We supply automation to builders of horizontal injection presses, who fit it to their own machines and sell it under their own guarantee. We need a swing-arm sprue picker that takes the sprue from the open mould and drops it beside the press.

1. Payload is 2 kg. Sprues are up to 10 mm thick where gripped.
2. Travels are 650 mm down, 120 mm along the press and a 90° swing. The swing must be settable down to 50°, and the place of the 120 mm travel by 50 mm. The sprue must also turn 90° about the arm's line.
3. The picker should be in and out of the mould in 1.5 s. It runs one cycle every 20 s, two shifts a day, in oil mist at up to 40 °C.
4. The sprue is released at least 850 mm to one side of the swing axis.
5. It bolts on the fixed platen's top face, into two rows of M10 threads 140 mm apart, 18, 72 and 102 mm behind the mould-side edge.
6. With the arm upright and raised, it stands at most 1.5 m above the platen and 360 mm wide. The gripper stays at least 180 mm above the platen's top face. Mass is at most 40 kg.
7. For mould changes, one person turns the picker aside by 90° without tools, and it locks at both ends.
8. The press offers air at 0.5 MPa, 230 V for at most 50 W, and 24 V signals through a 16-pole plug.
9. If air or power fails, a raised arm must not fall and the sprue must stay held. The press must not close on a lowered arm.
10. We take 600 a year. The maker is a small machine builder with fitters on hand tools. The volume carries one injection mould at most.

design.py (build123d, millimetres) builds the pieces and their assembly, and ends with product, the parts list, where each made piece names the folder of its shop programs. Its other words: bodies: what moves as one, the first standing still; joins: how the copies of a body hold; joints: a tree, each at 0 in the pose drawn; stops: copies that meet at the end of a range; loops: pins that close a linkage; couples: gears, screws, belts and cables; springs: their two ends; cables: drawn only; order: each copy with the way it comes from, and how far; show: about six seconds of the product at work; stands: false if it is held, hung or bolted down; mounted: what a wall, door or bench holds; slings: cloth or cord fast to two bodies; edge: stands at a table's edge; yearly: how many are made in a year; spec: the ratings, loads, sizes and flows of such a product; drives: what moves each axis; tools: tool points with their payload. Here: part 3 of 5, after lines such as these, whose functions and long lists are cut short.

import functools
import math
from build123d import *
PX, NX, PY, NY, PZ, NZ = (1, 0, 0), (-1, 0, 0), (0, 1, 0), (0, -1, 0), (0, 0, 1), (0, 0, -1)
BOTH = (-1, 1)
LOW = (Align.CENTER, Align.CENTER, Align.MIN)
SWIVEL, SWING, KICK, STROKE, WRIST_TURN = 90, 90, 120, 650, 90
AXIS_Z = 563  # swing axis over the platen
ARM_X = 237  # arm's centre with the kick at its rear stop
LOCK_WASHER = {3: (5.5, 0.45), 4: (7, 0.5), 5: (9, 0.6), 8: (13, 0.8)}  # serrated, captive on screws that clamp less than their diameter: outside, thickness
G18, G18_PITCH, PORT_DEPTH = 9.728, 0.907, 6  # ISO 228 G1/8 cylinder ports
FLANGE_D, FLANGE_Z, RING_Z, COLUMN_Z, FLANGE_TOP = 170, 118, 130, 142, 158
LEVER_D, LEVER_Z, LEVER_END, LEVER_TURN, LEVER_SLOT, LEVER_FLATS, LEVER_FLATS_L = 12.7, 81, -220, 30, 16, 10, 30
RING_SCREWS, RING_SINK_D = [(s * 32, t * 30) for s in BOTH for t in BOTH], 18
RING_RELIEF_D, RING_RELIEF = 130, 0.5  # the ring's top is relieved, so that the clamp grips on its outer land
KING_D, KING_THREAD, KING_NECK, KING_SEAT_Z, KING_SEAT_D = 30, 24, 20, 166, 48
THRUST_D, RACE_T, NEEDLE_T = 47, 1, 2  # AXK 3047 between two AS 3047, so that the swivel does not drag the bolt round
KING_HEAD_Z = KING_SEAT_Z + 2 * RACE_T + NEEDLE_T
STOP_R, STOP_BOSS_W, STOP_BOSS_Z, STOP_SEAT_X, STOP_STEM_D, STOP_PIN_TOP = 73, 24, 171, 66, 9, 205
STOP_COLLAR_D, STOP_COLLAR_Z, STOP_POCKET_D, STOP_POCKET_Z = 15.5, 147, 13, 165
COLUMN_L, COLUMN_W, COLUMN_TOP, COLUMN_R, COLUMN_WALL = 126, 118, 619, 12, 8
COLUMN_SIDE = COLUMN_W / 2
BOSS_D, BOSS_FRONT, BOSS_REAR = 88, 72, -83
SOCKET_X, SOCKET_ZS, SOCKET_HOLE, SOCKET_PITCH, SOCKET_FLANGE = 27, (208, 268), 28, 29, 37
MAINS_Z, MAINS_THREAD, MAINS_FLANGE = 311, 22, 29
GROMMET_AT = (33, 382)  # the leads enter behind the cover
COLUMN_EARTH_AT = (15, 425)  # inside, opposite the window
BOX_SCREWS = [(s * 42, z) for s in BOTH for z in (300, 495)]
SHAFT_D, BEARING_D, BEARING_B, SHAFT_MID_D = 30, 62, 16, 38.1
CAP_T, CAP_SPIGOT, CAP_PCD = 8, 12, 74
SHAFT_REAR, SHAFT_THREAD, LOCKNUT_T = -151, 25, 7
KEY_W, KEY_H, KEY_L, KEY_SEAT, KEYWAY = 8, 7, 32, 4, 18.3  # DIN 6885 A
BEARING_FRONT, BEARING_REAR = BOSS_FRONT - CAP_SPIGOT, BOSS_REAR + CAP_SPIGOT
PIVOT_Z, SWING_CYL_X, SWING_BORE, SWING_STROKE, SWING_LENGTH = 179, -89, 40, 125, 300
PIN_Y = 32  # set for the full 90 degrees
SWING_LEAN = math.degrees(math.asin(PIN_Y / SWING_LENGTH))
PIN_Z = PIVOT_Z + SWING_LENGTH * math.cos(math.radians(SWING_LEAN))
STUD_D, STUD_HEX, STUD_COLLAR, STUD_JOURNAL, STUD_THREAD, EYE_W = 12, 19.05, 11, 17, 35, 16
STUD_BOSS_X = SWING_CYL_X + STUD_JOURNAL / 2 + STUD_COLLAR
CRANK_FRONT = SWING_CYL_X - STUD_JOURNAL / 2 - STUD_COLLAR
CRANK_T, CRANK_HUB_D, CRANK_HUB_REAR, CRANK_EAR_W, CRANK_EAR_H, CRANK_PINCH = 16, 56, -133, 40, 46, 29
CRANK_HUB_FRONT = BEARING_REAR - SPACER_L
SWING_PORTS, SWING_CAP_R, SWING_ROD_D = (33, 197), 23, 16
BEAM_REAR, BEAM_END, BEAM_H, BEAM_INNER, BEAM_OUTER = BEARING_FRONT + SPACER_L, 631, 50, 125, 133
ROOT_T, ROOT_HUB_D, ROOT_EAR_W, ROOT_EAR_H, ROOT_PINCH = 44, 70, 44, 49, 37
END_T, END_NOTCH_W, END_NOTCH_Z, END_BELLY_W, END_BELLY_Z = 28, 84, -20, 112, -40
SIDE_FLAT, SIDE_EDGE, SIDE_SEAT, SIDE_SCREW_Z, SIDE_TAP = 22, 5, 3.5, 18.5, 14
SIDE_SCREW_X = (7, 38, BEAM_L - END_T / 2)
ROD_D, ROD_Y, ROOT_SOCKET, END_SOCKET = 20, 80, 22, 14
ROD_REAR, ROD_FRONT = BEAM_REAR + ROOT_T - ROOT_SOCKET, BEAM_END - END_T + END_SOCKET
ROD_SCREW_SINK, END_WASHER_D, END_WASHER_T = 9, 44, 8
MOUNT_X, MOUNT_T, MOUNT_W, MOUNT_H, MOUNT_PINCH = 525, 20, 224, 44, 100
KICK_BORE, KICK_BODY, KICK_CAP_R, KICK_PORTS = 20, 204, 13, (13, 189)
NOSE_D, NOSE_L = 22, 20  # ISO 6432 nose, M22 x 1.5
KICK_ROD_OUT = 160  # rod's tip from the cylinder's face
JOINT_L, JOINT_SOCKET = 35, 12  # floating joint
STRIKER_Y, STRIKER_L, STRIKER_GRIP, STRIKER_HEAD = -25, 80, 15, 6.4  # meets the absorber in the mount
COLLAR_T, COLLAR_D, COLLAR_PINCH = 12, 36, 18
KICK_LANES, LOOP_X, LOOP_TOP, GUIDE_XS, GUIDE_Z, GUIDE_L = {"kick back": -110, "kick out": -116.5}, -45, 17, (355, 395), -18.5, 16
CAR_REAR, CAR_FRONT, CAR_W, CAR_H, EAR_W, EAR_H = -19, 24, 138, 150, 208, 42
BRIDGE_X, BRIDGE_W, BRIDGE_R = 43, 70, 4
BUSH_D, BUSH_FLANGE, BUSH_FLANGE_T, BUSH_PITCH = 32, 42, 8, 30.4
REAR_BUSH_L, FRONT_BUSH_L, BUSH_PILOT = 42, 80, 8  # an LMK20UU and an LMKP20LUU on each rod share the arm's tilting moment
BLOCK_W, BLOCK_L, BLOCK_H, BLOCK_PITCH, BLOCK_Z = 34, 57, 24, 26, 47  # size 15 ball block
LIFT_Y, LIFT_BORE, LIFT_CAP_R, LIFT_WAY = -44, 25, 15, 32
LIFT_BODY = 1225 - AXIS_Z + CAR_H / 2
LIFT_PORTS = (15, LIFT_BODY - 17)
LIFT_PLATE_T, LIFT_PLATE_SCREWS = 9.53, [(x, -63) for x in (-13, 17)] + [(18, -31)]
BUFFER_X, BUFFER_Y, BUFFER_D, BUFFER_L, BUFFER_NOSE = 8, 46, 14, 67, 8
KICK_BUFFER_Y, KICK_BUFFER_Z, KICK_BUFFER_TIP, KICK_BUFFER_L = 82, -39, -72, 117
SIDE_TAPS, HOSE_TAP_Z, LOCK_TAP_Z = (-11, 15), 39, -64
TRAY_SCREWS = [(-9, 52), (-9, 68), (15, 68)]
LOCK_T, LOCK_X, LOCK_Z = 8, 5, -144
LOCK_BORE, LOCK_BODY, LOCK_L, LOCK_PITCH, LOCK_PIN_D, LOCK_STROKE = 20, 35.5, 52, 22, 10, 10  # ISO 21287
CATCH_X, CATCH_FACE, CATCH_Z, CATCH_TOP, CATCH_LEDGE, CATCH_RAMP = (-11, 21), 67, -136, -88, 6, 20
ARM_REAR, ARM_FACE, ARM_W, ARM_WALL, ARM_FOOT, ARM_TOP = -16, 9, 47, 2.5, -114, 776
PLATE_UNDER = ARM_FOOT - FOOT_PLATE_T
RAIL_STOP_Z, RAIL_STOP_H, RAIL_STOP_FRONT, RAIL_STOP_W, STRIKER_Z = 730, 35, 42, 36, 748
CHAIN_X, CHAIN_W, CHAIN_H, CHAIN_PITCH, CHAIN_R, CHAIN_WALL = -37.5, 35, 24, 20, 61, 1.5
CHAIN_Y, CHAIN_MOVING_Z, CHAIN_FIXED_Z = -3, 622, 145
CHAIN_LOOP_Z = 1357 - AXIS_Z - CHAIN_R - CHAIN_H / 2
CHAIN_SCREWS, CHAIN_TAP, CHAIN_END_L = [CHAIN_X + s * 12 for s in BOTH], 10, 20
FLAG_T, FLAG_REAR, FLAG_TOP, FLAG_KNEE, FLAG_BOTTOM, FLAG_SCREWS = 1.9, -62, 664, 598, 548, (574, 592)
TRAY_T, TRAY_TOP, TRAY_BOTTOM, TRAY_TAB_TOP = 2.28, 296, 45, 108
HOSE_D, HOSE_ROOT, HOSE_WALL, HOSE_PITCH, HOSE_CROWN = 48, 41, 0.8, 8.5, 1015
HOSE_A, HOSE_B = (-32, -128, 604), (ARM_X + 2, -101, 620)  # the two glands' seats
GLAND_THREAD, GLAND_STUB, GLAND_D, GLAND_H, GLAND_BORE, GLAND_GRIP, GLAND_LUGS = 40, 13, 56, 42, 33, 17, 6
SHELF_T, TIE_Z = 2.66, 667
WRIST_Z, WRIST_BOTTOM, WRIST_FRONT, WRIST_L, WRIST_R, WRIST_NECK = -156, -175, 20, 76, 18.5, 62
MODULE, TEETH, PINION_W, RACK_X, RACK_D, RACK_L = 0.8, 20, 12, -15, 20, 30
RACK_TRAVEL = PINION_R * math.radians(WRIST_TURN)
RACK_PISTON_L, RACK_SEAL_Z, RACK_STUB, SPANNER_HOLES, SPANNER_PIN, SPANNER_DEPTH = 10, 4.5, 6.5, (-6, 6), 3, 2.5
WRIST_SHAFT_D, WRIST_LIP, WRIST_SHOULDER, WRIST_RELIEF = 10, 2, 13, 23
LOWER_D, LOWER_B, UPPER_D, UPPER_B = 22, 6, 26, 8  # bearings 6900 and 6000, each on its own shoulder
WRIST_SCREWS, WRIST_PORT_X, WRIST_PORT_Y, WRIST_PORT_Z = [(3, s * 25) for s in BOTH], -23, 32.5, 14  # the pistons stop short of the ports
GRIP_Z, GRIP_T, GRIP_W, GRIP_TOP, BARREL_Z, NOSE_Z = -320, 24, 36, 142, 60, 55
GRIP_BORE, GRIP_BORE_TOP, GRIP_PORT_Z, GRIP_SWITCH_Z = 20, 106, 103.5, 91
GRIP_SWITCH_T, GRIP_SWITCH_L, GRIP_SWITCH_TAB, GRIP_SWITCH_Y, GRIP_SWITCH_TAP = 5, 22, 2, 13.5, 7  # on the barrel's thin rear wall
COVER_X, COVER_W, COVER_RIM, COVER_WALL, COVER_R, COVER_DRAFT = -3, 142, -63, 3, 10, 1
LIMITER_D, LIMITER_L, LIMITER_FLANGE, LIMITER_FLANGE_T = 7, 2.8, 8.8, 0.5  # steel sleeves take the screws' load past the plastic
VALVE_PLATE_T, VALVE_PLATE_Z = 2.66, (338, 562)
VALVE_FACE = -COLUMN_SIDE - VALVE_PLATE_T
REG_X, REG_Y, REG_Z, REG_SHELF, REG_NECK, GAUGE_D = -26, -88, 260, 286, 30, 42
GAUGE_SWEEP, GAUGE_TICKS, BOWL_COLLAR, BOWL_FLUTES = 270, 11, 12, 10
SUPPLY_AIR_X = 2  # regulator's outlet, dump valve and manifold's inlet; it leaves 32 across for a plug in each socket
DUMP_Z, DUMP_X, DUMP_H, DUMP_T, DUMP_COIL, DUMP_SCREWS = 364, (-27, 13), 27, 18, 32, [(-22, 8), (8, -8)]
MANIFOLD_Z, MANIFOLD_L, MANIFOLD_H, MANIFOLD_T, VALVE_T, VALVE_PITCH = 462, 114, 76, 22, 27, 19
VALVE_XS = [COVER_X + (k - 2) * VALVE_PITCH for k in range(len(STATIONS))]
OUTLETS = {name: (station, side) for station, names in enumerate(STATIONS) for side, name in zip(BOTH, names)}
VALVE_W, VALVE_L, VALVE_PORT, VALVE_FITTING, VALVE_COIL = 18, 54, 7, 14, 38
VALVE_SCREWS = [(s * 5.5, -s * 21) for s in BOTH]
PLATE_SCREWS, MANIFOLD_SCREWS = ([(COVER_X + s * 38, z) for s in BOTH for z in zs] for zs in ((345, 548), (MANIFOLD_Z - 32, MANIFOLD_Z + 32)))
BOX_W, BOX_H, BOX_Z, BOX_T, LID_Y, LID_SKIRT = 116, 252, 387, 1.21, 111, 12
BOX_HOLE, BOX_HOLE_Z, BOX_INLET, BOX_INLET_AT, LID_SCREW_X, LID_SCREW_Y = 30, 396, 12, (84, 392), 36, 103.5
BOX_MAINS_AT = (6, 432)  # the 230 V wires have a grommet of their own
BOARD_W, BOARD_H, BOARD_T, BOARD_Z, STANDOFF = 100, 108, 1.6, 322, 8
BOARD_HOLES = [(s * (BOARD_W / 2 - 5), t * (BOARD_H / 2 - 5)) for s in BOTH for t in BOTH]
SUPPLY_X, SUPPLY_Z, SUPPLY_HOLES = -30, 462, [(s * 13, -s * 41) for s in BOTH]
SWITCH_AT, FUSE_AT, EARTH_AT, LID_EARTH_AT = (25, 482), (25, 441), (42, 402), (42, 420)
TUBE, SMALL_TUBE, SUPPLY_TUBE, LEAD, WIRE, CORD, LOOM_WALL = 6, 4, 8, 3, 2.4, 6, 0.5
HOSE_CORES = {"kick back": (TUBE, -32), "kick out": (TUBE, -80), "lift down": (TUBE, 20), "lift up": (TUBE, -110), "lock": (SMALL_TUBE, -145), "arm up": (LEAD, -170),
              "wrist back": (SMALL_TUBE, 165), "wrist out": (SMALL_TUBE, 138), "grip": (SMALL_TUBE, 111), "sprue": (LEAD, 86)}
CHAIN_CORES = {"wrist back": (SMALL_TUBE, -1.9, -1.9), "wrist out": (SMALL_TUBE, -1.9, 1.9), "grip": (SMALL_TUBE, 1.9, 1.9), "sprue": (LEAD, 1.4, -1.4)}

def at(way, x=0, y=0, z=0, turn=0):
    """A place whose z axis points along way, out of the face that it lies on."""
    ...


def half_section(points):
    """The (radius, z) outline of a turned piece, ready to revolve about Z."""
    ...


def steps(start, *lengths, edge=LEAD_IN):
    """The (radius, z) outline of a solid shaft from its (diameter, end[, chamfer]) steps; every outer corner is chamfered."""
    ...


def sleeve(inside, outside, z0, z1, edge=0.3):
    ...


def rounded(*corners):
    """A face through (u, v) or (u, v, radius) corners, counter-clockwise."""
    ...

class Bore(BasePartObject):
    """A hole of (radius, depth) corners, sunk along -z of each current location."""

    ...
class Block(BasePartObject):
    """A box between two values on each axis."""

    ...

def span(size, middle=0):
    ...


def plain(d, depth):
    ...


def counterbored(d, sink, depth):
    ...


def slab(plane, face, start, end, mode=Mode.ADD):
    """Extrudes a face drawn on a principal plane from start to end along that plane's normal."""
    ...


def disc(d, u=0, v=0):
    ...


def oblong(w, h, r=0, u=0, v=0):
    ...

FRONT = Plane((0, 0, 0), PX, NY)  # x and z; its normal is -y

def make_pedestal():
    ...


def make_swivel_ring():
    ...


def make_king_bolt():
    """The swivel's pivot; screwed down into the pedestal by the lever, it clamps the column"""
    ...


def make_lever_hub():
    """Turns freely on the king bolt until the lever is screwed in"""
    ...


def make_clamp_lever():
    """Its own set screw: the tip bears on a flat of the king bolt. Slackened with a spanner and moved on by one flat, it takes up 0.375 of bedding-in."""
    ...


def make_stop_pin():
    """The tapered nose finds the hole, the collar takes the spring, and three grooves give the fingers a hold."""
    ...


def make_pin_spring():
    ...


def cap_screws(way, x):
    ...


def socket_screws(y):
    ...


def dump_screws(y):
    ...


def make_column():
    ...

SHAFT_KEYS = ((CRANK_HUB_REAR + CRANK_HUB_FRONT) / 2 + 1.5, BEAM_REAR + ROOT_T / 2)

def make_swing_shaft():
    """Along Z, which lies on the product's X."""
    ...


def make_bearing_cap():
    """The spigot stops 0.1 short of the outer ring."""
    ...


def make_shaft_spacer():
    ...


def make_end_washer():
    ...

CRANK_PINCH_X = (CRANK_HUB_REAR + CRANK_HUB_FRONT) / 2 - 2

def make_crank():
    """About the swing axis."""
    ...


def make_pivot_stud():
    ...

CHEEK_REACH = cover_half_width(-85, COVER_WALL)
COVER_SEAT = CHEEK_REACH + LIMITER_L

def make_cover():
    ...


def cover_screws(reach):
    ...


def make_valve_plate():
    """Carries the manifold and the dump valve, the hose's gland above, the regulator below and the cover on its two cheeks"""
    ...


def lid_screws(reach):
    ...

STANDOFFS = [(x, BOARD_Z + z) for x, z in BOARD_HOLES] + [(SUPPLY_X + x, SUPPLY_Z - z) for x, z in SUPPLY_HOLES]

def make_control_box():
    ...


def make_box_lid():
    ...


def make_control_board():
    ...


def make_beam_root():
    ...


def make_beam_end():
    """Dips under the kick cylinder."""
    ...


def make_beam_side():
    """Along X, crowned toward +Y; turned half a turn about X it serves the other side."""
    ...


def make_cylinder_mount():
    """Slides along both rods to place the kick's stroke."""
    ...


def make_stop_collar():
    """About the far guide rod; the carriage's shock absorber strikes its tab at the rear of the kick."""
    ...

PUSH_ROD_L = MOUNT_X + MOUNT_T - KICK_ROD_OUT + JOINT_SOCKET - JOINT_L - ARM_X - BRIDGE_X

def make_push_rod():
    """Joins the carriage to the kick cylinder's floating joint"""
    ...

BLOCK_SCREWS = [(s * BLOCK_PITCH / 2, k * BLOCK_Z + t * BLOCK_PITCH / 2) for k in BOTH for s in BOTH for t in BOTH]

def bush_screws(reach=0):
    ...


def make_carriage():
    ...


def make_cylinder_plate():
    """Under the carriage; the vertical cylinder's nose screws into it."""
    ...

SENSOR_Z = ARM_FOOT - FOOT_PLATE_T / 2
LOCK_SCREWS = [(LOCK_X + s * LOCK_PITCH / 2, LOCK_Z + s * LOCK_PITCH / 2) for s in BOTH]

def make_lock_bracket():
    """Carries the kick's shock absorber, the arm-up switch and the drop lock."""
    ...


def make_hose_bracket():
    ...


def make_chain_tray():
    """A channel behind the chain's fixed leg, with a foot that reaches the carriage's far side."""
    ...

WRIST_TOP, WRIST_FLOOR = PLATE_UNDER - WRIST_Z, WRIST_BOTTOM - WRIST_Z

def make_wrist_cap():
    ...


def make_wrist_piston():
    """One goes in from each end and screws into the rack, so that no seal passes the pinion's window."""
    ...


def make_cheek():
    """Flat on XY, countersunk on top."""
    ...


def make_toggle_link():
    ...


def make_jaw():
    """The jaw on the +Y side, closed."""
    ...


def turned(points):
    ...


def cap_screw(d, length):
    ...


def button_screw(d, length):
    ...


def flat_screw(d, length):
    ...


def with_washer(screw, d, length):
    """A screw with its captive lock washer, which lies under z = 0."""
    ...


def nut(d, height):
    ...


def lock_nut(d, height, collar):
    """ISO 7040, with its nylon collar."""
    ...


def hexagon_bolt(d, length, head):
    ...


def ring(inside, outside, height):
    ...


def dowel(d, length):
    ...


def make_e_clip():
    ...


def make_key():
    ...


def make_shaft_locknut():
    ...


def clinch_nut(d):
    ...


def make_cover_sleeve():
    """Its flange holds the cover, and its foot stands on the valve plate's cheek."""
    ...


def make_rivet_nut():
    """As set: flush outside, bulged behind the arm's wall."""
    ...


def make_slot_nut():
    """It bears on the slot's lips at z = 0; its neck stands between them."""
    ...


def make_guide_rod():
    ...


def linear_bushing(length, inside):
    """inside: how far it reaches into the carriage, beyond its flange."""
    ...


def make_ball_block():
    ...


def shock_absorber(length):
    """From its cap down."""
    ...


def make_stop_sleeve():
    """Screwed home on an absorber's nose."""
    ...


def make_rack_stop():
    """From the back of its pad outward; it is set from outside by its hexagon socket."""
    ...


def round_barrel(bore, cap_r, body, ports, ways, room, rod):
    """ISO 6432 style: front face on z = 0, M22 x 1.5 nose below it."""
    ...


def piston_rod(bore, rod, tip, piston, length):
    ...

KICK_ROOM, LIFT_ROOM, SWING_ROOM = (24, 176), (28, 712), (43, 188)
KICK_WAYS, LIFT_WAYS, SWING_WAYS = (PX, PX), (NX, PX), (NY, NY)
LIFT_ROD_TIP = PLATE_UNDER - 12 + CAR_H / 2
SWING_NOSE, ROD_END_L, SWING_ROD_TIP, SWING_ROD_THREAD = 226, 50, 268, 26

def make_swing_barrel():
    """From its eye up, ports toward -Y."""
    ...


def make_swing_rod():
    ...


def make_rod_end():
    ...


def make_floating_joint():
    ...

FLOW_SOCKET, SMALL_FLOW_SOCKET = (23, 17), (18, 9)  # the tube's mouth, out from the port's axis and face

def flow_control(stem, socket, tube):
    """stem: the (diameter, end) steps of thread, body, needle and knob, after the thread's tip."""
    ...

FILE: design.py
@functools.cache
def make_flow_control():
    return flow_control((-PORT_DEPTH, (G18, 0), (13, 24), (5, 27), (9, 31)), FLOW_SOCKET, TUBE)


@functools.cache
def make_small_flow_control():
    return flow_control((-FITTING_THREAD, (5, 0), (9, 16), (3, 19), (6.5, 23)), SMALL_FLOW_SOCKET, SMALL_TUBE)


FITTING_L, FITTING_THREAD, GASKET_T = 14, 4, 0.5


@functools.cache
def make_fitting():
    with BuildPart() as fitting:
        revolve(half_section(steps(-FITTING_THREAD, (5, 0), (9, FITTING_L - 2), (7, FITTING_L))), Axis.Z)
        with Locations((0, 0, FITTING_L)):
            Bore((2.1, 0), (2.1, 10), (1, 10), (1, FITTING_L + FITTING_THREAD))
    return fitting.part


LOCK_ROOM, LOCK_PORT = (12, 40), 6


def make_lock_body():
    with BuildPart() as body:
        slab(Plane.XY, oblong(LOCK_BODY, LOCK_BODY, 3), 0, LOCK_L)
        revolve(half_section(steps(LOCK_L - 1, (9, LOCK_L + 6, 1))), Axis.Z)  # breather
        for turn in (0, 90, 270):
            add(Rot(0, 0, turn) * Solid.make_box(4, 4, LOCK_L, Plane((LOCK_BODY / 2 - 3, -2, 0))), mode=Mode.SUBTRACT)  # switch grooves
        with Locations(at(NZ)):
            Bore((LOCK_PIN_D / 2 + 0.03, 0), (LOCK_PIN_D / 2 + 0.03, LOCK_ROOM[0]), (LOCK_BORE / 2, LOCK_ROOM[0]), (LOCK_BORE / 2, LOCK_ROOM[1]))
        with Locations(*[(s * LOCK_PITCH / 2, -s * LOCK_PITCH / 2, LOCK_L) for s in BOTH]):
            Bore((3.75, 0), (3.75, 3), (2.25, 3), (2.25, LOCK_L))
        with Locations(at(NX, -LOCK_BODY / 2, 0, LOCK_PORT)):
            Bore((2.5, 0), (2.5, 4.5), (1, 4.5), (1, LOCK_BODY / 2))
    return body.part


def make_lock_pin():
    return piston_rod(LOCK_BORE, LOCK_PIN_D, -LOCK_T - LOCK_STROKE, LOCK_ROOM[0], LOCK_ROOM[1] - LOCK_ROOM[0] - LOCK_STROKE)


REG_TOP, REG_BOWL = REG_SHELF - REG_Z + 11, -28
REG_INLET, REG_OUTLET = (-34, 0, -18), (SUPPLY_AIR_X - REG_X, 0, 18)


def make_regulator():
    """About its port axis. The inlet's elbow points down, out of the cover; the outlet's points up."""
    with BuildPart() as body:
        revolve(half_section(steps(REG_BOWL, (38, REG_SHELF - REG_Z), (REG_NECK, REG_TOP))), Axis.Z)
        slab(Plane.XY, oblong(40, 40, 6), -15, 15)
        slab(Plane.YZ, disc(13), REG_INLET[0], REG_OUTLET[0])
        slab(Plane.XY, disc(15, REG_INLET[0]), REG_INLET[2], 7.5)
        slab(Plane.XY, disc(14, REG_OUTLET[0]), -7, REG_OUTLET[2])
        slab(FRONT, disc(12), 0, 34)
        with Locations(at(NZ, *REG_INLET), at(PZ, *REG_OUTLET)):
            plain(8.2, 14)
    return body.part


def make_regulator_knob():
    with BuildPart() as knob:
        revolve(half_section(steps(REG_TOP, (28, REG_TOP + 26, 1.5))), Axis.Z)
        with Locations((0, 0, REG_TOP + 6)), PolarLocations(14.5, 12):
            Cylinder(1.5, 20, align=LOW, mode=Mode.SUBTRACT)
    return knob.part


def make_filter_bowl():
    collar = REG_BOWL - BOWL_COLLAR
    with BuildPart() as bowl:
        revolve(half_section([(0, -93), (4, -93), (4, -85), (6, -85), (6, -79), (15, -78), (17, -75), (17, collar), (19, collar), (19, REG_BOWL), (15, REG_BOWL), (15, -74), (0, -75)]), Axis.Z)
        with Locations((0, 0, collar)), PolarLocations(20, BOWL_FLUTES):
            Cylinder(2.8, BOWL_COLLAR - 2, align=LOW, mode=Mode.SUBTRACT)
    return bowl.part


def make_gauge_case():
    return turned([(0, 34), (GAUGE_D / 2 - 2, 34), (GAUGE_D / 2, 36), (GAUGE_D / 2, 53), (GAUGE_D / 2 - 1, 54), (17, 54), (17, 51), (2.5, 51), (2.5, 53.5), (0, 53.5)])


def make_gauge_dial():
    with BuildPart() as dial:
        revolve(half_section(sleeve(5, 34, 51, 52.5, 0.1)), Axis.Z)
        Block(span(2), (-8, 12), (51, 52.5), Mode.SUBTRACT)  # the pointer
        with Locations((0, 0, 52.5)), PolarLocations(14.5, GAUGE_TICKS, 90 - GAUGE_SWEEP / 2, GAUGE_SWEEP, endpoint=True):
            Box(3, 0.6, 0.6, mode=Mode.SUBTRACT)
    return dial.part


MANIFOLD_IN, MANIFOLD_PILOT = (SUPPLY_AIR_X - COVER_X, -MANIFOLD_H / 2 - 16, DUMP_T / 2), (20, MANIFOLD_H / 2 + 12, MANIFOLD_T / 2)
MANIFOLD_SINK = 4
MANIFOLD_TAPS = [(x - COVER_X + u, v) for x in VALVE_XS for u, v in VALVE_SCREWS]


def make_manifold():
    """Five stations, an 8 mm inlet, a 4 mm tapping for the drop lock and two silencers."""
    with BuildPart() as manifold:
        Block(span(MANIFOLD_L), span(MANIFOLD_H), (0, MANIFOLD_T))
        for d, (x, end, z) in ((15, MANIFOLD_IN), (9, MANIFOLD_PILOT), *[(13, (MANIFOLD_IN[0] + s * 22, -60, MANIFOLD_T / 2)) for s in BOTH]):
            slab(FRONT, disc(d, x, z), *sorted((0, -end)))
        for way, place, d in ((NY, MANIFOLD_IN, 8.2), (PY, MANIFOLD_PILOT, 4.2)):
            with Locations(at(way, *place)):
                plain(d, 12)
        with Locations(*[(x - COVER_X, z - MANIFOLD_Z, MANIFOLD_T) for x, z in MANIFOLD_SCREWS]):
            counterbored(5, MANIFOLD_SINK, MANIFOLD_T)
        with Locations(*[(x, y, MANIFOLD_T) for x, y in MANIFOLD_TAPS]):
            plain(3, 9)
    return manifold.part


@functools.cache
def solenoid_valve(tube, outlets=BOTH):
    with BuildPart() as valve:
        Block(span(VALVE_W), span(VALVE_L), (0, VALVE_T))
        with Locations(*[(0, s * VALVE_PORT, VALVE_T) for s in outlets]):
            Cylinder(tube / 2 + 3, VALVE_FITTING, align=LOW)
        with Locations(*[(0, s * VALVE_PORT, VALVE_T + VALVE_FITTING) for s in outlets]):
            plain(tube + 0.2, 12)
        with Locations(*[(x, y, VALVE_T) for x, y in VALVE_SCREWS]):
            plain(3.3, VALVE_T)
    return valve.part


COIL_PLUG = (0, VALVE_L / 2 + VALVE_COIL - 12, VALVE_T + 10)


def make_valve_coil():
    with BuildPart() as coil:
        slab(Plane.XY, oblong(VALVE_W - 0.5, VALVE_COIL, 2, 0, (VALVE_L + VALVE_COIL) / 2), 3, VALVE_T - 2)
        slab(Plane.XY, oblong(15, 15, 2, *COIL_PLUG[:2]), VALVE_T - 2, COIL_PLUG[2])
    return coil.part


DUMP_MOUTH, DUMP_PLUG = DUMP_H / 2 + VALVE_FITTING, (DUMP_X[0] - DUMP_COIL + 12, 0, DUMP_T + 10)


def make_dump_valve():
    """About its ports: the supply and a silencer below, the manifold above. Without current it shuts the supply and vents the manifold."""
    with BuildPart() as valve:
        Block(DUMP_X, span(DUMP_H), (0, DUMP_T))
        slab(FRONT, disc(15, 0, DUMP_T / 2), -DUMP_MOUTH, DUMP_MOUTH)
        slab(FRONT, disc(10, -15, DUMP_T / 2), 0, DUMP_MOUTH - 2)
        with Locations(*[at((0, s, 0), 0, s * DUMP_MOUTH, DUMP_T / 2) for s in BOTH]):
            plain(SUPPLY_TUBE + 0.2, 12)
        with Locations(*[(x, y, DUMP_T) for x, y in DUMP_SCREWS]):
            plain(3.3, DUMP_T)
    return valve.part


def make_dump_coil():
    with BuildPart() as coil:
        slab(Plane.XY, oblong(DUMP_COIL, DUMP_H - 5, 2, DUMP_X[0] - DUMP_COIL / 2), 0.5, DUMP_T)
        slab(Plane.XY, oblong(15, 15, 2, *DUMP_PLUG[:2]), DUMP_T, DUMP_PLUG[2])
    return coil.part


# ---------------------------------------------------------------- bought: hose, chain and electrics


def make_gland():
    outside = steps(-GLAND_STUB, (GLAND_THREAD, 0), (GLAND_D - 5, 3), (GLAND_D - 3, 15), (GLAND_D - 5, 26), (GLAND_D - 3, GLAND_H))
    with BuildPart() as gland:
        revolve(half_section(outside), Axis.Z)
        with Locations((0, 0, 9), (0, 0, GLAND_H - 9)), PolarLocations(GLAND_D / 2 - 1, GLAND_LUGS):
            Box(4, 7, 10)
        with Locations((0, 0, GLAND_H)):
            Bore((HOSE_D / 2, 0), (HOSE_D / 2, GLAND_GRIP), (GLAND_BORE / 2, GLAND_GRIP), (GLAND_BORE / 2, GLAND_H + GLAND_STUB))
    return gland.part


HOSE_WAY = (Vector(*HOSE_B[:2]) - Vector(*HOSE_A[:2])).normalized()
HOSE_R = math.dist(HOSE_A[:2], HOSE_B[:2]) / 2
HOSE_ARCH_Z = HOSE_CROWN - HOSE_D / 2 - HOSE_R


def arch(start, way, radius, top, s):
    """The point and direction at length s along an upright leg, a half circle and a leg down."""
    up, rise = Vector(PZ), top - start.Z
    angle = min(max(s - rise, 0) / radius, math.pi)
    point = start + up * (min(s, rise) + radius * math.sin(angle) - max(s - rise - math.pi * radius, 0)) + way * radius * (1 - math.cos(angle))
    return point, up * math.cos(angle) + way * math.sin(angle)


def make_hose():
    start = Vector(HOSE_A) + Vector(0, 0, GLAND_H - GLAND_GRIP)
    length = 2 * (HOSE_ARCH_Z - start.Z) - (HOSE_B[2] - HOSE_A[2]) + math.pi * HOSE_R
    ribs, across = round(length / HOSE_PITCH), HOSE_WAY.cross(Vector(PZ))

    def hoop(s, d):
        point, way = arch(start, HOSE_WAY, HOSE_R, HOSE_ARCH_Z, s)
        return Wire.make_circle(d / 2, Plane(point, across, way))

    pitch = length / (ribs + 0.4)
    wave = [((k + part) * pitch, d) for k in range(ribs + 1) for part, d in ((0, HOSE_D), (0.4, HOSE_D), (0.55, HOSE_ROOT), (0.85, HOSE_ROOT))][:-2]
    outside = [hoop(s, d) for s, d in wave]
    inside = [hoop(s + (k and k + 1 < len(wave)) * (0.3 if k % 4 in (0, 3) else -0.3), d - 2 * HOSE_WALL) for k, (s, d) in enumerate(wave)]
    ends = [Face(outside[k], [inside[k]]) for k in (0, -1)]
    with BuildPart() as hose:
        add(Solid(Shell([*Shell.make_loft(outside, ruled=True).faces(), *Shell.make_loft(inside, ruled=True).faces(), *ends])))
    return hose.part


def make_tube_guide():
    """Stuck inside the near beam side; both kick tubes slide through its slot."""
    inner, outer = (BEAM_INNER + y for y in KICK_LANES.values())
    with BuildPart() as guide:
        slab(Plane.YZ, rounded((0, -5), (inner + 4.5, -5, 4), (inner + 4.5, 5, 4), (0, 5)), *span(GUIDE_L))
        with BuildSketch(Plane.YZ):
            SlotCenterPoint(((inner + outer) / 2, 0), (inner, 0), TUBE + 0.5)
        extrude(amount=GUIDE_L, both=True, mode=Mode.SUBTRACT)
    return guide.part


def make_cable_tie():
    """Holds the hose to the vertical cylinder."""
    loop = lambda more: make_hull([*disc(HOSE_D + more, HOSE_B[0] - ARM_X, HOSE_B[1]).edges(), *disc(LIFT_BORE + 2 + more, 0, LIFT_Y).edges()]).face()
    band = loop(2.4) - loop(0.04)
    with BuildPart() as tie:
        extrude(band, 4, dir=PZ)
    return tie.part


def chain_band(inner, outer):
    """The side view between two offsets from the chain's pitch line."""
    middle = CHAIN_Y + CHAIN_R
    with BuildSketch() as band:
        with BuildLine():
            for r in (CHAIN_R + inner, CHAIN_R + outer):
                Line((middle - r, CHAIN_MOVING_Z), (middle - r, CHAIN_LOOP_Z))
                CenterArc((middle, CHAIN_LOOP_Z), r, 0, 180)
                Line((middle + r, CHAIN_LOOP_Z), (middle + r, CHAIN_FIXED_Z))
            Line((CHAIN_Y - inner, CHAIN_MOVING_Z), (CHAIN_Y - outer, CHAIN_MOVING_Z))
            Line((middle + CHAIN_R + inner, CHAIN_FIXED_Z), (middle + CHAIN_R + outer, CHAIN_FIXED_Z))
        make_face()
    return band.sketch.face()


CHAIN_ENDS = [Pos(CHAIN_X, CHAIN_Y, CHAIN_MOVING_Z), Pos(CHAIN_X, CHAIN_Y + 2 * CHAIN_R, CHAIN_FIXED_Z) * Rot(0, 0, 180)]


def chain_screws(reach=0):
    return [at(NY, x - CHAIN_X, -CHAIN_H / 2 - reach, -CHAIN_END_L / 2) for x in CHAIN_SCREWS]


def make_chain_end():
    with BuildPart() as end:
        slab(Plane.XY, oblong(CHAIN_W, CHAIN_H), -CHAIN_END_L, 0)
        slab(Plane.XY, oblong(CHAIN_W - 2 * CHAIN_WALL, CHAIN_H - 2 * CHAIN_WALL), 0, 7)  # snaps into the first link
        slab(Plane.YZ, disc(4, 0, 3.5), *span(CHAIN_W - 2 * CHAIN_WALL + 1.4))
        slab(Plane.XY, oblong(14, 7.8), -CHAIN_END_L, 7, Mode.SUBTRACT)
        with Locations(*chain_screws()):
            plain(3, CHAIN_TAP)
    return end.part


def make_drag_chain():
    start, length = Vector(CHAIN_X, CHAIN_Y, CHAIN_MOVING_Z), 2 * CHAIN_LOOP_Z - CHAIN_MOVING_Z - CHAIN_FIXED_Z + math.pi * CHAIN_R
    links = [Plane(point, PX, way).location for k in range(round(length / CHAIN_PITCH)) for point, way in [arch(start, Vector(PY), CHAIN_R, CHAIN_LOOP_Z, (k + 0.5) * CHAIN_PITCH)]]
    with BuildPart() as chain:
        slab(Plane.YZ, chain_band(-CHAIN_H / 2, CHAIN_H / 2), *span(CHAIN_W, CHAIN_X))
        slab(Plane.YZ, chain_band(CHAIN_WALL - CHAIN_H / 2, CHAIN_H / 2 - CHAIN_WALL), *span(CHAIN_W - 2 * CHAIN_WALL, CHAIN_X), Mode.SUBTRACT)
        with Locations(*links):
            Box(CHAIN_W - 10, CHAIN_H + 4, 6, mode=Mode.SUBTRACT)
        with Locations(*[link * at((s, 0, 0), s * CHAIN_W / 2) for link in links for s in BOTH]):
            plain(8, 0.5)
        with Locations(*[end * at(PX, CHAIN_W / 2, 0, 3.5) for end in CHAIN_ENDS]):
            plain(4.1, CHAIN_W)
    return chain.part


def arched(section, start, way, radius, top, end_z):
    """The section, drawn about the origin, led from start up, over a half circle and down."""
    foot, crown = (Pos(*start[:2], z) * section for z in (start[2], top))
    axis = Axis(Vector(*start[:2], top) + way * radius, Vector(PZ).cross(way))
    with BuildPart() as loom:
        extrude(foot, top - start[2], dir=PZ)
        revolve(crown, axis, 180)
        extrude(crown.rotate(axis, 180), top - end_z, dir=NZ)
    return loom.part


def core_section(cores, *wraps):
    """Tubes (diameter, x, y) bonded side by side."""
    with BuildSketch() as section:
        add([*wraps, *[disc(d, x, y) for d, x, y in cores]])
        add([disc(d - 2 * LOOM_WALL - 0.4, x, y) for d, x, y in cores], mode=Mode.SUBTRACT)
    return section.sketch.face()


def hose_core(name):
    """Where a core leaves the loom's carriage end, from its centre."""
    d, angle = HOSE_CORES[name]
    return Vector((GLAND_BORE - d) / 2 - LOOM_WALL + 0.2, 0).rotate(Axis.Z, angle)


def hose_core_in(name):
    return hose_core(name) - HOSE_WAY * 2 * hose_core(name).dot(HOSE_WAY)


def make_hose_loom():
    section = core_section([(d, *tuple(hose_core_in(name))[:2]) for name, (d, _) in HOSE_CORES.items()], disc(GLAND_BORE - 0.02) - disc(GLAND_BORE - 2 * LOOM_WALL))
    return arched(section, (*HOSE_A[:2], HOSE_A[2] - GLAND_STUB), HOSE_WAY, HOSE_R, HOSE_ARCH_Z, HOSE_B[2] - GLAND_STUB)


def make_chain_loom():
    return arched(core_section(CHAIN_CORES.values()), (CHAIN_X, CHAIN_Y, CHAIN_MOVING_Z - CHAIN_END_L), Vector(PY), CHAIN_R, CHAIN_LOOP_Z, CHAIN_FIXED_Z - CHAIN_END_L)


def flanged_socket(insert):
    """insert: the height of the insert's face in the shell."""
    with BuildPart() as socket:
        revolve(half_section([(0, -16), (13.5, -16), (13.5, 0), (13, 0), (13, 13), (11, 13), (11, insert), (0, insert)]), Axis.Z)
        slab(Plane.XY, oblong(SOCKET_FLANGE, SOCKET_FLANGE, 3), 0, 2.5)
        with Locations(*[(s * SOCKET_PITCH / 2, t * SOCKET_PITCH / 2, 2.5) for s in BOTH for t in BOTH]):
            plain(3.3, 2.5)
    return socket.part

def make_press_socket():
    """Sixteen pins, for 24 V signals only."""
    with BuildPart() as socket:
        add(flanged_socket(4))
        Block(span(2), (9.8, 11.5), (4, 12))  # key
        for radius, poles in ((8, 11), (3.7, 5)):
            with Locations((0, 0, 4)), PolarLocations(radius, poles):
                Cylinder(0.75, 7, align=LOW)
    return socket.part


def make_pendant_socket():
    """Eight sunk contacts in a full insert, which no other plug enters."""
    with BuildPart() as socket:
        add(flanged_socket(12))
        Block(span(3), (-11, -9), (4, 12), Mode.SUBTRACT)  # keyway
        with Locations((0, 0, 12)), PolarLocations(6.5, 8, 22.5):
            plain(1.6, 8)
    return socket.part


def make_mains_inlet():
    """Live and neutral; the earth pin is 2 longer, and makes first."""
    with BuildPart() as inlet:
        revolve(half_section(steps(-16, (MAINS_THREAD, 0), (MAINS_FLANGE, 3), (22, 15))), Axis.Z)
        slab(Plane.XY, oblong(MAINS_FLANGE + 1, MAINS_FLANGE - 2), -16, 15, Mode.INTERSECT)  # spanner flats
        with Locations((0, 0, 15)):
            plain(18, 12)
        for turn, length in ((90, 10), (210, 8), (330, 8)):
            with Locations(Rot(0, 0, turn) * Pos(5, 0, 3)):
                Cylinder(1, length, align=LOW)
    return inlet.part


def grommet(hole, wall):
    r = hole / 2
    return turned([(r - 2, -wall - 2), (r + 1.5, -wall - 2), (r + 1.5, -wall), (r, -wall), (r, 0), (r + 2, 0), (r + 2, 2), (r - 2, 2)])


def make_power_supply():
    with BuildPart() as supply:
        slab(Plane.XY, oblong(39.5, 91, 3), 0, 2.5)
        slab(Plane.XY, oblong(39.5, 70, 2), 2.5, 28.5)
        for x, y in SUPPLY_HOLES:
            Block(span(16, -x / 2), span(10, math.copysign(40, y)), (2.5, 16))  # screw terminals
        with Locations(*[(x, y, 2.5) for x, y in SUPPLY_HOLES]):
            plain(3.4, 2.5)
    return supply.part


def make_rocker_switch():
    with BuildPart() as switch:
        Block(span(19), span(12.7), (-11, 0))
        Block(span(7.8), span(4.8), (-17.1, -11))
        Block(span(21), span(15), (0, 2))
        slab(FRONT, rounded((-8.3, 2), (8.3, 2), (8.3, 5.1), (-8.3, 3)), *span(10))
    return switch.part


def make_fuse_holder():
    return turned(steps(-28, (7, -20), (12, 0), (16, 2), (12, 9)))


REED_SEAT, REED_H, REED_L = SWING_BORE / 2 + 1.5, 8, 24


def make_reed_switch():
    with BuildPart() as switch:
        Block(span(9), (REED_SEAT, REED_SEAT + REED_H), span(REED_L))
    return switch.part


def make_switch_band():
    """Round the swing cylinder's tube and the switch."""
    loop = lambda more: make_hull([*disc(2 * (REED_SEAT + more)).edges(), *oblong(9 + 2 * more, 2 + 2 * more, 0, 0, REED_SEAT + REED_H - 1).edges()]).face()
    band = loop(0.6) - loop(0.01)
    with BuildPart() as strap:
        extrude(band, 4, dir=PZ, both=True)
    return strap.part


def make_earth_lug():
    with BuildPart() as lug:
        slab(Plane.XY, disc(8) + oblong(9, 4, 0, -4.5) - disc(4.3), 0, 1)
        slab(Plane.XY, disc(5, -7.5), 0, 8)
    return lug.part


def make_grip_switch():
    """The reed lies 5 from the magnet, in 8 mT. Set by its slot to be on with a sprue in the jaws, and off when they are open or shut empty."""
    with BuildPart() as switch:
        Block(span(8), span(GRIP_SWITCH_L), (0, GRIP_SWITCH_T))
        Block((0, GRIP_W / 2), span(14), (0, GRIP_SWITCH_TAB))
        with BuildSketch(), Locations((GRIP_SWITCH_Y, 0)):
            SlotCenterToCenter(6, 3.3, 90)
        extrude(amount=GRIP_SWITCH_TAB, mode=Mode.SUBTRACT)
    return switch.part


# ---------------------------------------------------------------- assembly

BEAM = Pos(0, 0, AXIS_Z)
CAR = Pos(ARM_X, 0, AXIS_Z)
WRIST, GRIP = CAR * Pos(0, 0, WRIST_Z), CAR * Pos(0, 0, GRIP_Z)
SWING_CYL = Pos(SWING_CYL_X, 0, PIVOT_Z) * Rot(-SWING_LEAN, 0, 0)
KICK_CYL = BEAM * at(PX, MOUNT_X + MOUNT_T, turn=90)
LIFT_CYL = CAR * Pos(0, LIFT_Y, -CAR_H / 2)
LOCK = CAR * at(PY, LOCK_X, CAR_W / 2 + LOCK_T, LOCK_Z)
REGULATOR = Pos(REG_X, REG_Y, REG_Z)
MANIFOLD = at(NY, COVER_X, VALVE_FACE, MANIFOLD_Z)
VALVES = [at(NY, x, VALVE_FACE - MANIFOLD_T, MANIFOLD_Z) for x in VALVE_XS]
COILS = {name: VALVES[station] * Rot(0, 0, 90 - 90 * side) for name, (station, side) in OUTLETS.items()}
DUMP = at(NY, SUPPLY_AIR_X, VALVE_FACE, DUMP_Z)
BOARD, SUPPLY = at(PY, 0, COLUMN_SIDE + STANDOFF, BOARD_Z, 180), at(PY, SUPPLY_X, COLUMN_SIDE + STANDOFF, SUPPLY_Z)
EARTHS = [at(PY, EARTH_AT[0], COLUMN_SIDE, EARTH_AT[1]), at(NY, LID_EARTH_AT[0], LID_Y, LID_EARTH_AT[1])]
EARTH_SEATS = [*[place * Pos(0, 0, BOX_T) for place in EARTHS], at(PY, COLUMN_EARTH_AT[0], COLUMN_WALL - COLUMN_SIDE, COLUMN_EARTH_AT[1])]
SWING_FLOWS = [SWING_CYL * at(NY, 0, 2 - SWING_CAP_R, z, turn) for z, turn in zip(SWING_PORTS, (90, 90))]
KICK_FLOWS = [KICK_CYL * at(PX, KICK_CAP_R - 2, 0, z, -90) for z in KICK_PORTS]
LIFT_FLOWS = [LIFT_CYL * at(way, way[0] * (LIFT_CAP_R - 2), 0, z, -90) for z, way in zip(LIFT_PORTS, LIFT_WAYS)]
WRIST_FLOWS = [WRIST * at(PZ, WRIST_PORT_X, s * WRIST_PORT_Y, WRIST_PORT_Z + GASKET_T, 180) for s in BOTH]
GRIP_FITTING, LOCK_FITTING = GRIP * at(PY, 0, GRIP_W / 2 + GASKET_T, GRIP_PORT_Z), LOCK * at(NX, -LOCK_BODY / 2 - GASKET_T, 0, LOCK_PORT)
REEDS = [SWING_CYL * Pos(0, 0, z) for z in (SWING_ROOM[0] + 17, SWING_ROOM[1] - 17)]
GRIP_SWITCH, SENSOR = GRIP * at(NX, -GRIP_T / 2, 0, GRIP_SWITCH_Z), CAR * at(PY, LOCK_X, CATCH_FACE + 1, SENSOR_Z)
STUDS = [at(NX, STUD_BOSS_X, 0, PIVOT_Z), at(PX, CRANK_FRONT, PIN_Y, PIN_Z)]
RACK = WRIST * at(PY, RACK_X, RACK_TRAVEL / 2)
RACK_PISTONS = [RACK * at((0, 0, s), z=s * RACK_L / 2) for s in BOTH]
STRIKER = CAR * at(PX, BRIDGE_X + STRIKER_L - STRIKER_GRIP, STRIKER_Y)
MOUNT_BUFFER, KICK_BUFFER = STRIKER * at(NZ, z=STRIKER_HEAD + KICK), CAR * at(NX, KICK_BUFFER_TIP, KICK_BUFFER_Y, KICK_BUFFER_Z)
LIFT_BUFFERS = [CAR * at(way, BUFFER_X, BUFFER_Y, z) for way, z in ((PZ, STRIKER_Z - STROKE), (NZ, ARM_FOOT))]
RACK_STOPS = [WRIST * at((0, s, 0), RACK_X, s * (RACK_L / 2 + RACK_PISTON_L + RACK_TRAVEL / 2)) for s in BOTH]
SENSOR_L = 40
ON_WASHER = {d: Pos(0, 0, thickness) for d, (_, thickness) in LOCK_WASHER.items()}
BEARING_SEATS = [at(PX, x, 0, AXIS_Z) for x in (BEARING_REAR, BEARING_FRONT - BEARING_B)]
LOWER_SEAT, UPPER_SEAT = (WRIST * Pos(0, 0, z) for z in (WRIST_FLOOR + WRIST_LIP, WRIST_TOP - UPPER_B))

if __name__ == "__main__":
    stud, cap, spacer, gland, band, coil, jaw, link, cheek = (make() for make in (
        make_pivot_stud, make_bearing_cap, make_shaft_spacer, make_gland, make_switch_band, make_valve_coil, make_jaw, make_toggle_link, make_cheek))
    side, rod, block, stop_sleeve, wrist_cap, rack_stop, reed, key, guide = (make() for make in (
        make_beam_side, make_guide_rod, make_ball_block, make_stop_sleeve, make_wrist_cap, make_rack_stop, make_reed_switch, make_key, make_tube_guide))
    rear_bushing, front_bushing = linear_bushing(REAR_BUSH_L, REAR_BUSH_L - BUSH_FLANGE_T), linear_bushing(FRONT_BUSH_L, BUSH_PILOT)
    buffer, locknut, clip, rivet_nut, wrist_piston = shock_absorber(BUFFER_L), make_shaft_locknut(), make_e_clip(), make_rivet_nut(), make_wrist_piston()
    gasket, cover_sleeve, slot_nut = ring(5, 8, GASKET_T), make_cover_sleeve(), make_slot_nut()
    assembly = Compound(children=[
        Location() * make_pedestal(),  # Pedestal-1
        Pos(0, 0, RING_Z) * make_swivel_ring(),  # Swivel ring-1
        *[Pos(x, y, COLUMN_Z - RING_RELIEF) * flat_screw(8, 25) for x, y in RING_SCREWS],  # Ring screw
        Location() * make_king_bolt(),  # King bolt-1
        *[Pos(0, 0, z) * ring(KING_D + 0.1, THRUST_D, RACE_T) for z in (KING_SEAT_Z, KING_HEAD_Z - RACE_T)],  # Thrust washer
        Pos(0, 0, KING_SEAT_Z + RACE_T) * ring(KING_D + 0.2, THRUST_D, NEEDLE_T),  # Needle cage-1
        Pos(0, 0, LEVER_Z) * make_lever_hub(),  # Lever hub-1
        at(NX, z=LEVER_Z) * make_clamp_lever(),  # Clamp lever-1
        Location() * make_column(),  # Column-1
        Pos(STOP_R, 0, 0) * make_stop_pin(),  # Stop pin-1
        Pos(STOP_R, 0, STOP_COLLAR_Z) * make_pin_spring(),  # Pin spring-1
        *[place * ring(40.6, BEARING_D, BEARING_B) for place in BEARING_SEATS],  # Swing bearing outer
        *[place * ring(SHAFT_D, 40.5, BEARING_B) for place in BEARING_SEATS],  # Swing bearing inner
        *[at(way, x, 0, AXIS_Z) * cap for way, x in ((NX, BOSS_REAR), (PX, BOSS_FRONT))],  # Bearing cap
        *[place * flat_screw(5, 16) for place in cap_screws(NX, BOSS_REAR - CAP_T) + cap_screws(PX, BOSS_FRONT + CAP_T)],  # Bearing cap screw
        BEAM * at(PX) * make_swing_shaft(),  # Swing shaft-1
        *[BEAM * at(PX, x) * spacer for x in (CRANK_HUB_FRONT, BEARING_FRONT)],  # Shaft spacer
        *[BEAM * at(PY, x, SHAFT_D / 2 - KEY_SEAT) * key for x in SHAFT_KEYS],  # Key
        BEAM * make_crank(),  # Crank-1
        BEAM * at(NY, CRANK_PINCH_X, 9 - CRANK_EAR_W / 2, CRANK_PINCH) * cap_screw(8, 30),  # Crank pinch screw-1
        *[BEAM * at(NX, CRANK_HUB_REAR - k * LOCKNUT_T) * locknut for k in range(2)],  # Shaft locknut
        STUDS[0] * stud,  # Cylinder stud-1
        STUDS[1] * stud,  # Crank stud-1
        STUDS[0] * Pos(0, 0, STUD_COLLAR + STUD_JOURNAL + 0.05) * clip,  # Cylinder clip-1
        STUDS[1] * Pos(0, 0, STUD_COLLAR + STUD_JOURNAL + 0.05) * clip,  # Crank clip-1
        at(NX, CRANK_FRONT - CRANK_T, PIN_Y, PIN_Z) * ring(13, 24, 2.5),  # Crank washer-1
        at(NX, CRANK_FRONT - CRANK_T - 2.5, PIN_Y, PIN_Z) * lock_nut(12, 10.8, 3.6),  # Crank nut-1
        SWING_CYL * make_swing_barrel(),  # Swing barrel-1
        SWING_CYL * make_swing_rod(),  # Swing rod-1
        SWING_CYL * Pos(0, 0, SWING_LENGTH) * make_rod_end(),  # Rod end-1
        SWING_CYL * Pos(0, 0, SWING_LENGTH - ROD_END_L - 6) * nut(12, 6),  # Swing rod nut-1
        *[place * make_flow_control() for place in SWING_FLOWS],  # Swing flow control
        *[place * reed for place in REEDS],  # Swing switch
        *[place * band for place in REEDS],  # Switch band
        Location() * make_valve_plate(),  # Valve plate-1
        *[at(NY, x, VALVE_FACE, z) * ON_WASHER[5] * with_washer(cap_screw, 5, 12) for x, z in PLATE_SCREWS],  # Valve plate screw
        *[place * Rot(180, 0, 0) * clinch_nut(4) for place in cover_screws(CHEEK_REACH - VALVE_PLATE_T)],  # Cover nut
        MANIFOLD * make_manifold(),  # Manifold-1
        *[at(NY, x, VALVE_FACE - MANIFOLD_T + MANIFOLD_SINK, z) * cap_screw(5, 30) for x, z in MANIFOLD_SCREWS],  # Manifold screw
        *[VALVES[k] * solenoid_valve(TUBE) for k in (0, 3, 4)],  # Valve
        VALVES[1] * solenoid_valve(SMALL_TUBE),  # Wrist valve-1
        VALVES[2] * solenoid_valve(SMALL_TUBE, (1,)),  # Grip valve-1
        *[place * coil for place in COILS.values()],  # Valve coil
        *[place * Pos(x, y, VALVE_T) * cap_screw(3, 35) for place in VALVES for x, y in VALVE_SCREWS],  # Valve screw
        DUMP * make_dump_valve(),  # Dump valve-1
        DUMP * make_dump_coil(),  # Dump coil-1
        *[place * cap_screw(3, 30) for place in dump_screws(VALVE_FACE - DUMP_T)],  # Dump valve screw
        REGULATOR * make_regulator(),  # Regulator-1
        REGULATOR * make_regulator_knob(),  # Regulator knob-1
        REGULATOR * make_filter_bowl(),  # Filter bowl-1
        REGULATOR * at(NY) * make_gauge_case(),  # Gauge case-1
        REGULATOR * at(NY) * make_gauge_dial(),  # Gauge dial-1
        Pos(REG_X, REG_Y, REG_SHELF + VALVE_PLATE_T) * ring(REG_NECK, 37, 6),  # Regulator nut-1
        at(NY, SOCKET_X, -COLUMN_SIDE, SOCKET_ZS[0]) * make_pendant_socket(),  # Pendant socket-1
        at(NY, SOCKET_X, -COLUMN_SIDE, SOCKET_ZS[1]) * make_press_socket(),  # Press socket-1
        at(NY, SOCKET_X, -COLUMN_SIDE, MAINS_Z) * make_mains_inlet(),  # Mains inlet-1
        *[place * button_screw(3, 10) for place in socket_screws(-COLUMN_SIDE - 2.5)],  # Socket screw
        at(NY, GROMMET_AT[0], -COLUMN_SIDE, GROMMET_AT[1]) * grommet(SOCKET_HOLE, COLUMN_WALL),  # Column grommet-1
        Pos(*HOSE_A) * gland,  # Column gland-1
        Pos(*HOSE_A) * Pos(0, 0, -VALVE_PLATE_T - 7) * nut(GLAND_THREAD, 7),  # Column gland nut-1
        Location() * make_hose(),  # Hose-1
        Location() * make_hose_loom(),  # Hose loom-1
        Location() * make_cover(),  # Cover-1
        *[place * cover_sleeve for place in cover_screws(COVER_SEAT)],  # Cover sleeve
        *[place * button_screw(4, 8) for place in cover_screws(COVER_SEAT + LIMITER_FLANGE_T)],  # Cover screw
        Location() * make_control_box(),  # Control box-1
        *[at(PY, x, COLUMN_SIDE + BOX_T, z) * ON_WASHER[5] * with_washer(button_screw, 5, 10) for x, z in BOX_SCREWS],  # Box screw
        *[at(PY, x, COLUMN_SIDE, z) * ring(3, 4.2, STANDOFF) for x, z in STANDOFFS],  # Standoff
        *[place * dowel(4, 12) for place in EARTHS],  # Earth stud
        *[place * ring(4.3, 8, 1) for place in EARTH_SEATS],  # Earth washer
        *[place * Pos(0, 0, 1) * make_earth_lug() for place in EARTH_SEATS],  # Earth lug
        EARTH_SEATS[2] * Pos(0, 0, 2) * button_screw(4, 8),  # Earth screw-1
        at(NY, 0, COLUMN_SIDE, BOX_HOLE_Z) * grommet(BOX_HOLE, BOX_T),  # Box grommet-1
        *[place * grommet(BOX_INLET, BOX_T) for place in (at(NX, -BOX_W / 2, *BOX_INLET_AT), at(NY, BOX_MAINS_AT[0], COLUMN_SIDE, BOX_MAINS_AT[1]))],  # Inlet grommet
        *[place * Pos(0, 0, 2) * nut(4, 3.2) for place in EARTH_SEATS[:2]],  # Earth nut
        *[place * Rot(180, 0, 0) * clinch_nut(3) for place in lid_screws(BOX_H / 2 - BOX_T)],  # Clinch nut
        BOARD * make_control_board(),  # Control board-1
        *[BOARD * Pos(x, y, BOARD_T) * button_screw(3, 8) for x, y in BOARD_HOLES],  # Board screw
        SUPPLY * make_power_supply(),  # Power supply-1
        *[SUPPLY * Pos(x, y, 2.5) * button_screw(3, 8) for x, y in SUPPLY_HOLES],  # Supply screw
        Location() * make_box_lid(),  # Box lid-1
        at(PY, SWITCH_AT[0], LID_Y, SWITCH_AT[1], 90) * make_rocker_switch(),  # Mains switch-1
        at(PY, FUSE_AT[0], LID_Y, FUSE_AT[1]) * make_fuse_holder(),  # Fuse holder-1
        at(NY, FUSE_AT[0], LID_Y - BOX_T, FUSE_AT[1]) * ring(12, 17, 4),  # Fuse nut-1
        *[place * ON_WASHER[3] * with_washer(button_screw, 3, 6) for place in lid_screws(BOX_H / 2 + BOX_T + 0.15)],  # Lid screw
        BEAM * Pos(BEAM_REAR, 0, 0) * make_beam_root(),  # Beam root-1
        BEAM * at(NY, BEAM_REAR + ROOT_T / 2, 10 - ROOT_EAR_W / 2, -ROOT_PINCH) * cap_screw(10, 30),  # Root pinch screw-1
        BEAM * at(PX, BEAM_REAR + ROOT_T) * make_end_washer(),  # End washer-1
        BEAM * at(PX, BEAM_REAR + ROOT_T + END_WASHER_T) * flat_screw(10, 25),  # End screw-1
        *[BEAM * at(PX, ROD_REAR, s * ROD_Y) * rod for s in BOTH],  # Guide rod
        *[BEAM * at(way, x, s * ROD_Y) * ON_WASHER[8] * with_washer(cap_screw, 8, 25) for way, x in ((NX, BEAM_REAR + ROD_SCREW_SINK), (PX, BEAM_END - ROD_SCREW_SINK)) for s in BOTH],  # Rod screw
        BEAM * Pos(BEAM_END - END_T, 0, 0) * make_beam_end(),  # Beam end-1
        *[BEAM * Pos(BEAM_REAR, s * BEAM_INNER, 0) * Rot(90 - 90 * s, 0, 0) * side for s in BOTH],  # Beam side
        *[BEAM * at((0, s, 0), BEAM_REAR + x, s * (BEAM_INNER + SIDE_SEAT), t * SIDE_SCREW_Z) * ON_WASHER[5] * with_washer(button_screw, 5, 16) for s in BOTH for x in SIDE_SCREW_X for t in BOTH],  # Side screw
        *[BEAM * Pos(x, -BEAM_INNER, GUIDE_Z) * guide for x in GUIDE_XS],  # Tube guide
        CAR * Pos(KICK_BUFFER_TIP - COLLAR_T, ROD_Y, 0) * make_stop_collar(),  # Stop collar-1
        CAR * Pos(KICK_BUFFER_TIP - COLLAR_T / 2, ROD_Y + COLLAR_PINCH, COLLAR_D / 2 - 6) * cap_screw(5, 25),  # Collar screw-1
        BEAM * Pos(MOUNT_X, 0, 0) * make_cylinder_mount(),  # Cylinder mount-1
        *[BEAM * Pos(MOUNT_X + MOUNT_T / 2, s * MOUNT_PINCH, MOUNT_H / 2 - 7) * cap_screw(6, 30) for s in BOTH],  # Mount screw
        MOUNT_BUFFER * buffer,  # Mount absorber-1
        MOUNT_BUFFER * stop_sleeve,  # Mount sleeve-1
        BEAM * at(NX, MOUNT_X, STRIKER_Y, turn=30) * nut(BUFFER_D, 7),  # Mount absorber nut-1
        KICK_CYL * round_barrel(KICK_BORE, KICK_CAP_R, KICK_BODY, KICK_PORTS, KICK_WAYS, KICK_ROOM, 8),  # Kick barrel-1
        KICK_CYL * piston_rod(KICK_BORE, 8, -KICK_ROD_OUT, KICK_ROOM[0] + 2.5, 27),  # Kick rod-1
        *[place * make_flow_control() for place in KICK_FLOWS],  # Kick flow control
        KICK_CYL * Pos(0, 0, JOINT_SOCKET - KICK_ROD_OUT) * nut(8, 4),  # Kick rod nut-1
        CAR * at(PX, BRIDGE_X + PUSH_ROD_L) * make_floating_joint(),  # Floating joint-1
        CAR * at(PX, BRIDGE_X) * make_push_rod(),  # Push rod-1
        STRIKER * hexagon_bolt(10, STRIKER_L, STRIKER_HEAD),  # Kick striker-1
        CAR * at(PX, BRIDGE_X, STRIKER_Y, turn=30) * nut(10, 5),  # Striker nut-1
        CAR * make_carriage(),  # Carriage-1
        *[CAR * at(PX, CAR_REAR, s * ROD_Y) * rear_bushing for s in BOTH],  # Rear bushing
        *[CAR * at(NX, CAR_FRONT, s * ROD_Y) * front_bushing for s in BOTH],  # Front bushing
        *[CAR * place * ON_WASHER[5] * with_washer(cap_screw, 5, 12) for place in bush_screws(BUSH_FLANGE_T - 5)],  # Bushing screw
        *[CAR * Pos(ARM_FACE, 0, s * BLOCK_Z) * block for s in BOTH],  # Ball block
        *[CAR * at(PX, BRIDGE_X - 4.5, y, z) * cap_screw(4, 10) for y, z in BLOCK_SCREWS],  # Block screw
        CAR * Pos(0, 0, -CAR_H / 2) * make_cylinder_plate(),  # Cylinder plate-1
        *[CAR * at(NZ, x, y, -CAR_H / 2 - LIFT_PLATE_T) * flat_screw(5, 20) for x, y in LIFT_PLATE_SCREWS],  # Cylinder plate screw
        LIFT_CYL * round_barrel(LIFT_BORE, LIFT_CAP_R, LIFT_BODY, LIFT_PORTS, LIFT_WAYS, LIFT_ROOM, 10),  # Lift barrel-1
        LIFT_CYL * at(NZ, z=-LIFT_PLATE_T) * nut(NOSE_D, 6),  # Lift nose nut-1
        LIFT_CYL * piston_rod(LIFT_BORE, 10, LIFT_ROD_TIP, LIFT_ROOM[0] + 2 + STROKE, 30),  # Lift rod-1
        *[place * make_flow_control() for place in LIFT_FLOWS],  # Lift flow control
        *[CAR * Pos(0, LIFT_Y, z) * nut(10, 5) for z in (ARM_FOOT, PLATE_UNDER - 5)],  # Lift rod nut
        *[place * buffer for place in LIFT_BUFFERS],  # Lift absorber
        *[place * stop_sleeve for place in LIFT_BUFFERS],  # Lift sleeve
        *[CAR * at((0, 0, s), BUFFER_X, BUFFER_Y, s * CAR_H / 2) * nut(BUFFER_D, 7) for s in (1, -1)],  # Lift absorber nut
        CAR * make_lock_bracket(),  # Lock bracket-1
        *[CAR * at(PY, x, CAR_W / 2 + LOCK_T, LOCK_TAP_Z) * cap_screw(5, 16) for x in SIDE_TAPS],  # Lock bracket screw
        KICK_BUFFER * shock_absorber(KICK_BUFFER_L),  # Kick absorber-1
        KICK_BUFFER * stop_sleeve,  # Kick sleeve-1
        CAR * at(PX, CAR_FRONT, KICK_BUFFER_Y, KICK_BUFFER_Z, 30) * nut(BUFFER_D, 7),  # Kick absorber nut-1
        LOCK * make_lock_body(),  # Lock body-1
        LOCK * make_lock_pin(),  # Lock pin-1
        *[CAR * at(PY, x, CAR_W / 2 + LOCK_T + LOCK_L - 3, z) * cap_screw(4, 55) for x, z in LOCK_SCREWS],  # Lock screw
        LOCK_FITTING * Pos(0, 0, -GASKET_T) * gasket,  # Lock gasket-1
        LOCK_FITTING * make_fitting(),  # Lock fitting-1
        SENSOR * dowel(8, SENSOR_L),  # Arm up switch-1
        CAR * at(PY, LOCK_X, CAR_W / 2 + LOCK_T, SENSOR_Z) * nut(8, 4),  # Switch nut-1
        CAR * make_hose_bracket(),  # Hose bracket-1
        *[CAR * at(NY, x, -CAR_W / 2 - SHELF_T, HOSE_TAP_Z) * ON_WASHER[5] * with_washer(button_screw, 5, 10) for x in SIDE_TAPS],  # Hose bracket screw
        Pos(*HOSE_B) * gland,  # Carriage gland-1
        Pos(*HOSE_B) * Pos(0, 0, -SHELF_T - 7) * nut(GLAND_THREAD, 7),  # Carriage gland nut-1
        Pos(ARM_X, 0, TIE_Z - 2) * make_cable_tie(),  # Cable tie-1
        CAR * make_chain_tray(),  # Chain tray-1
        *[CAR * at(PY, x, CAR_W / 2 + TRAY_T, z) * ON_WASHER[5] * with_washer(button_screw, 5, 10) for x, z in TRAY_SCREWS],  # Tray screw
        CAR * make_drag_chain(),  # Drag chain-1
        CAR * make_chain_loom(),  # Chain loom-1
        CAR * CHAIN_ENDS[0] * make_chain_end(),  # Moving end link-1
        CAR * CHAIN_ENDS[1] * make_chain_end(),  # Fixed end link-1
        *[CAR * CHAIN_ENDS[0] * place * button_screw(3, 10) for place in chain_screws(FLAG_T)],  # Moving end screw
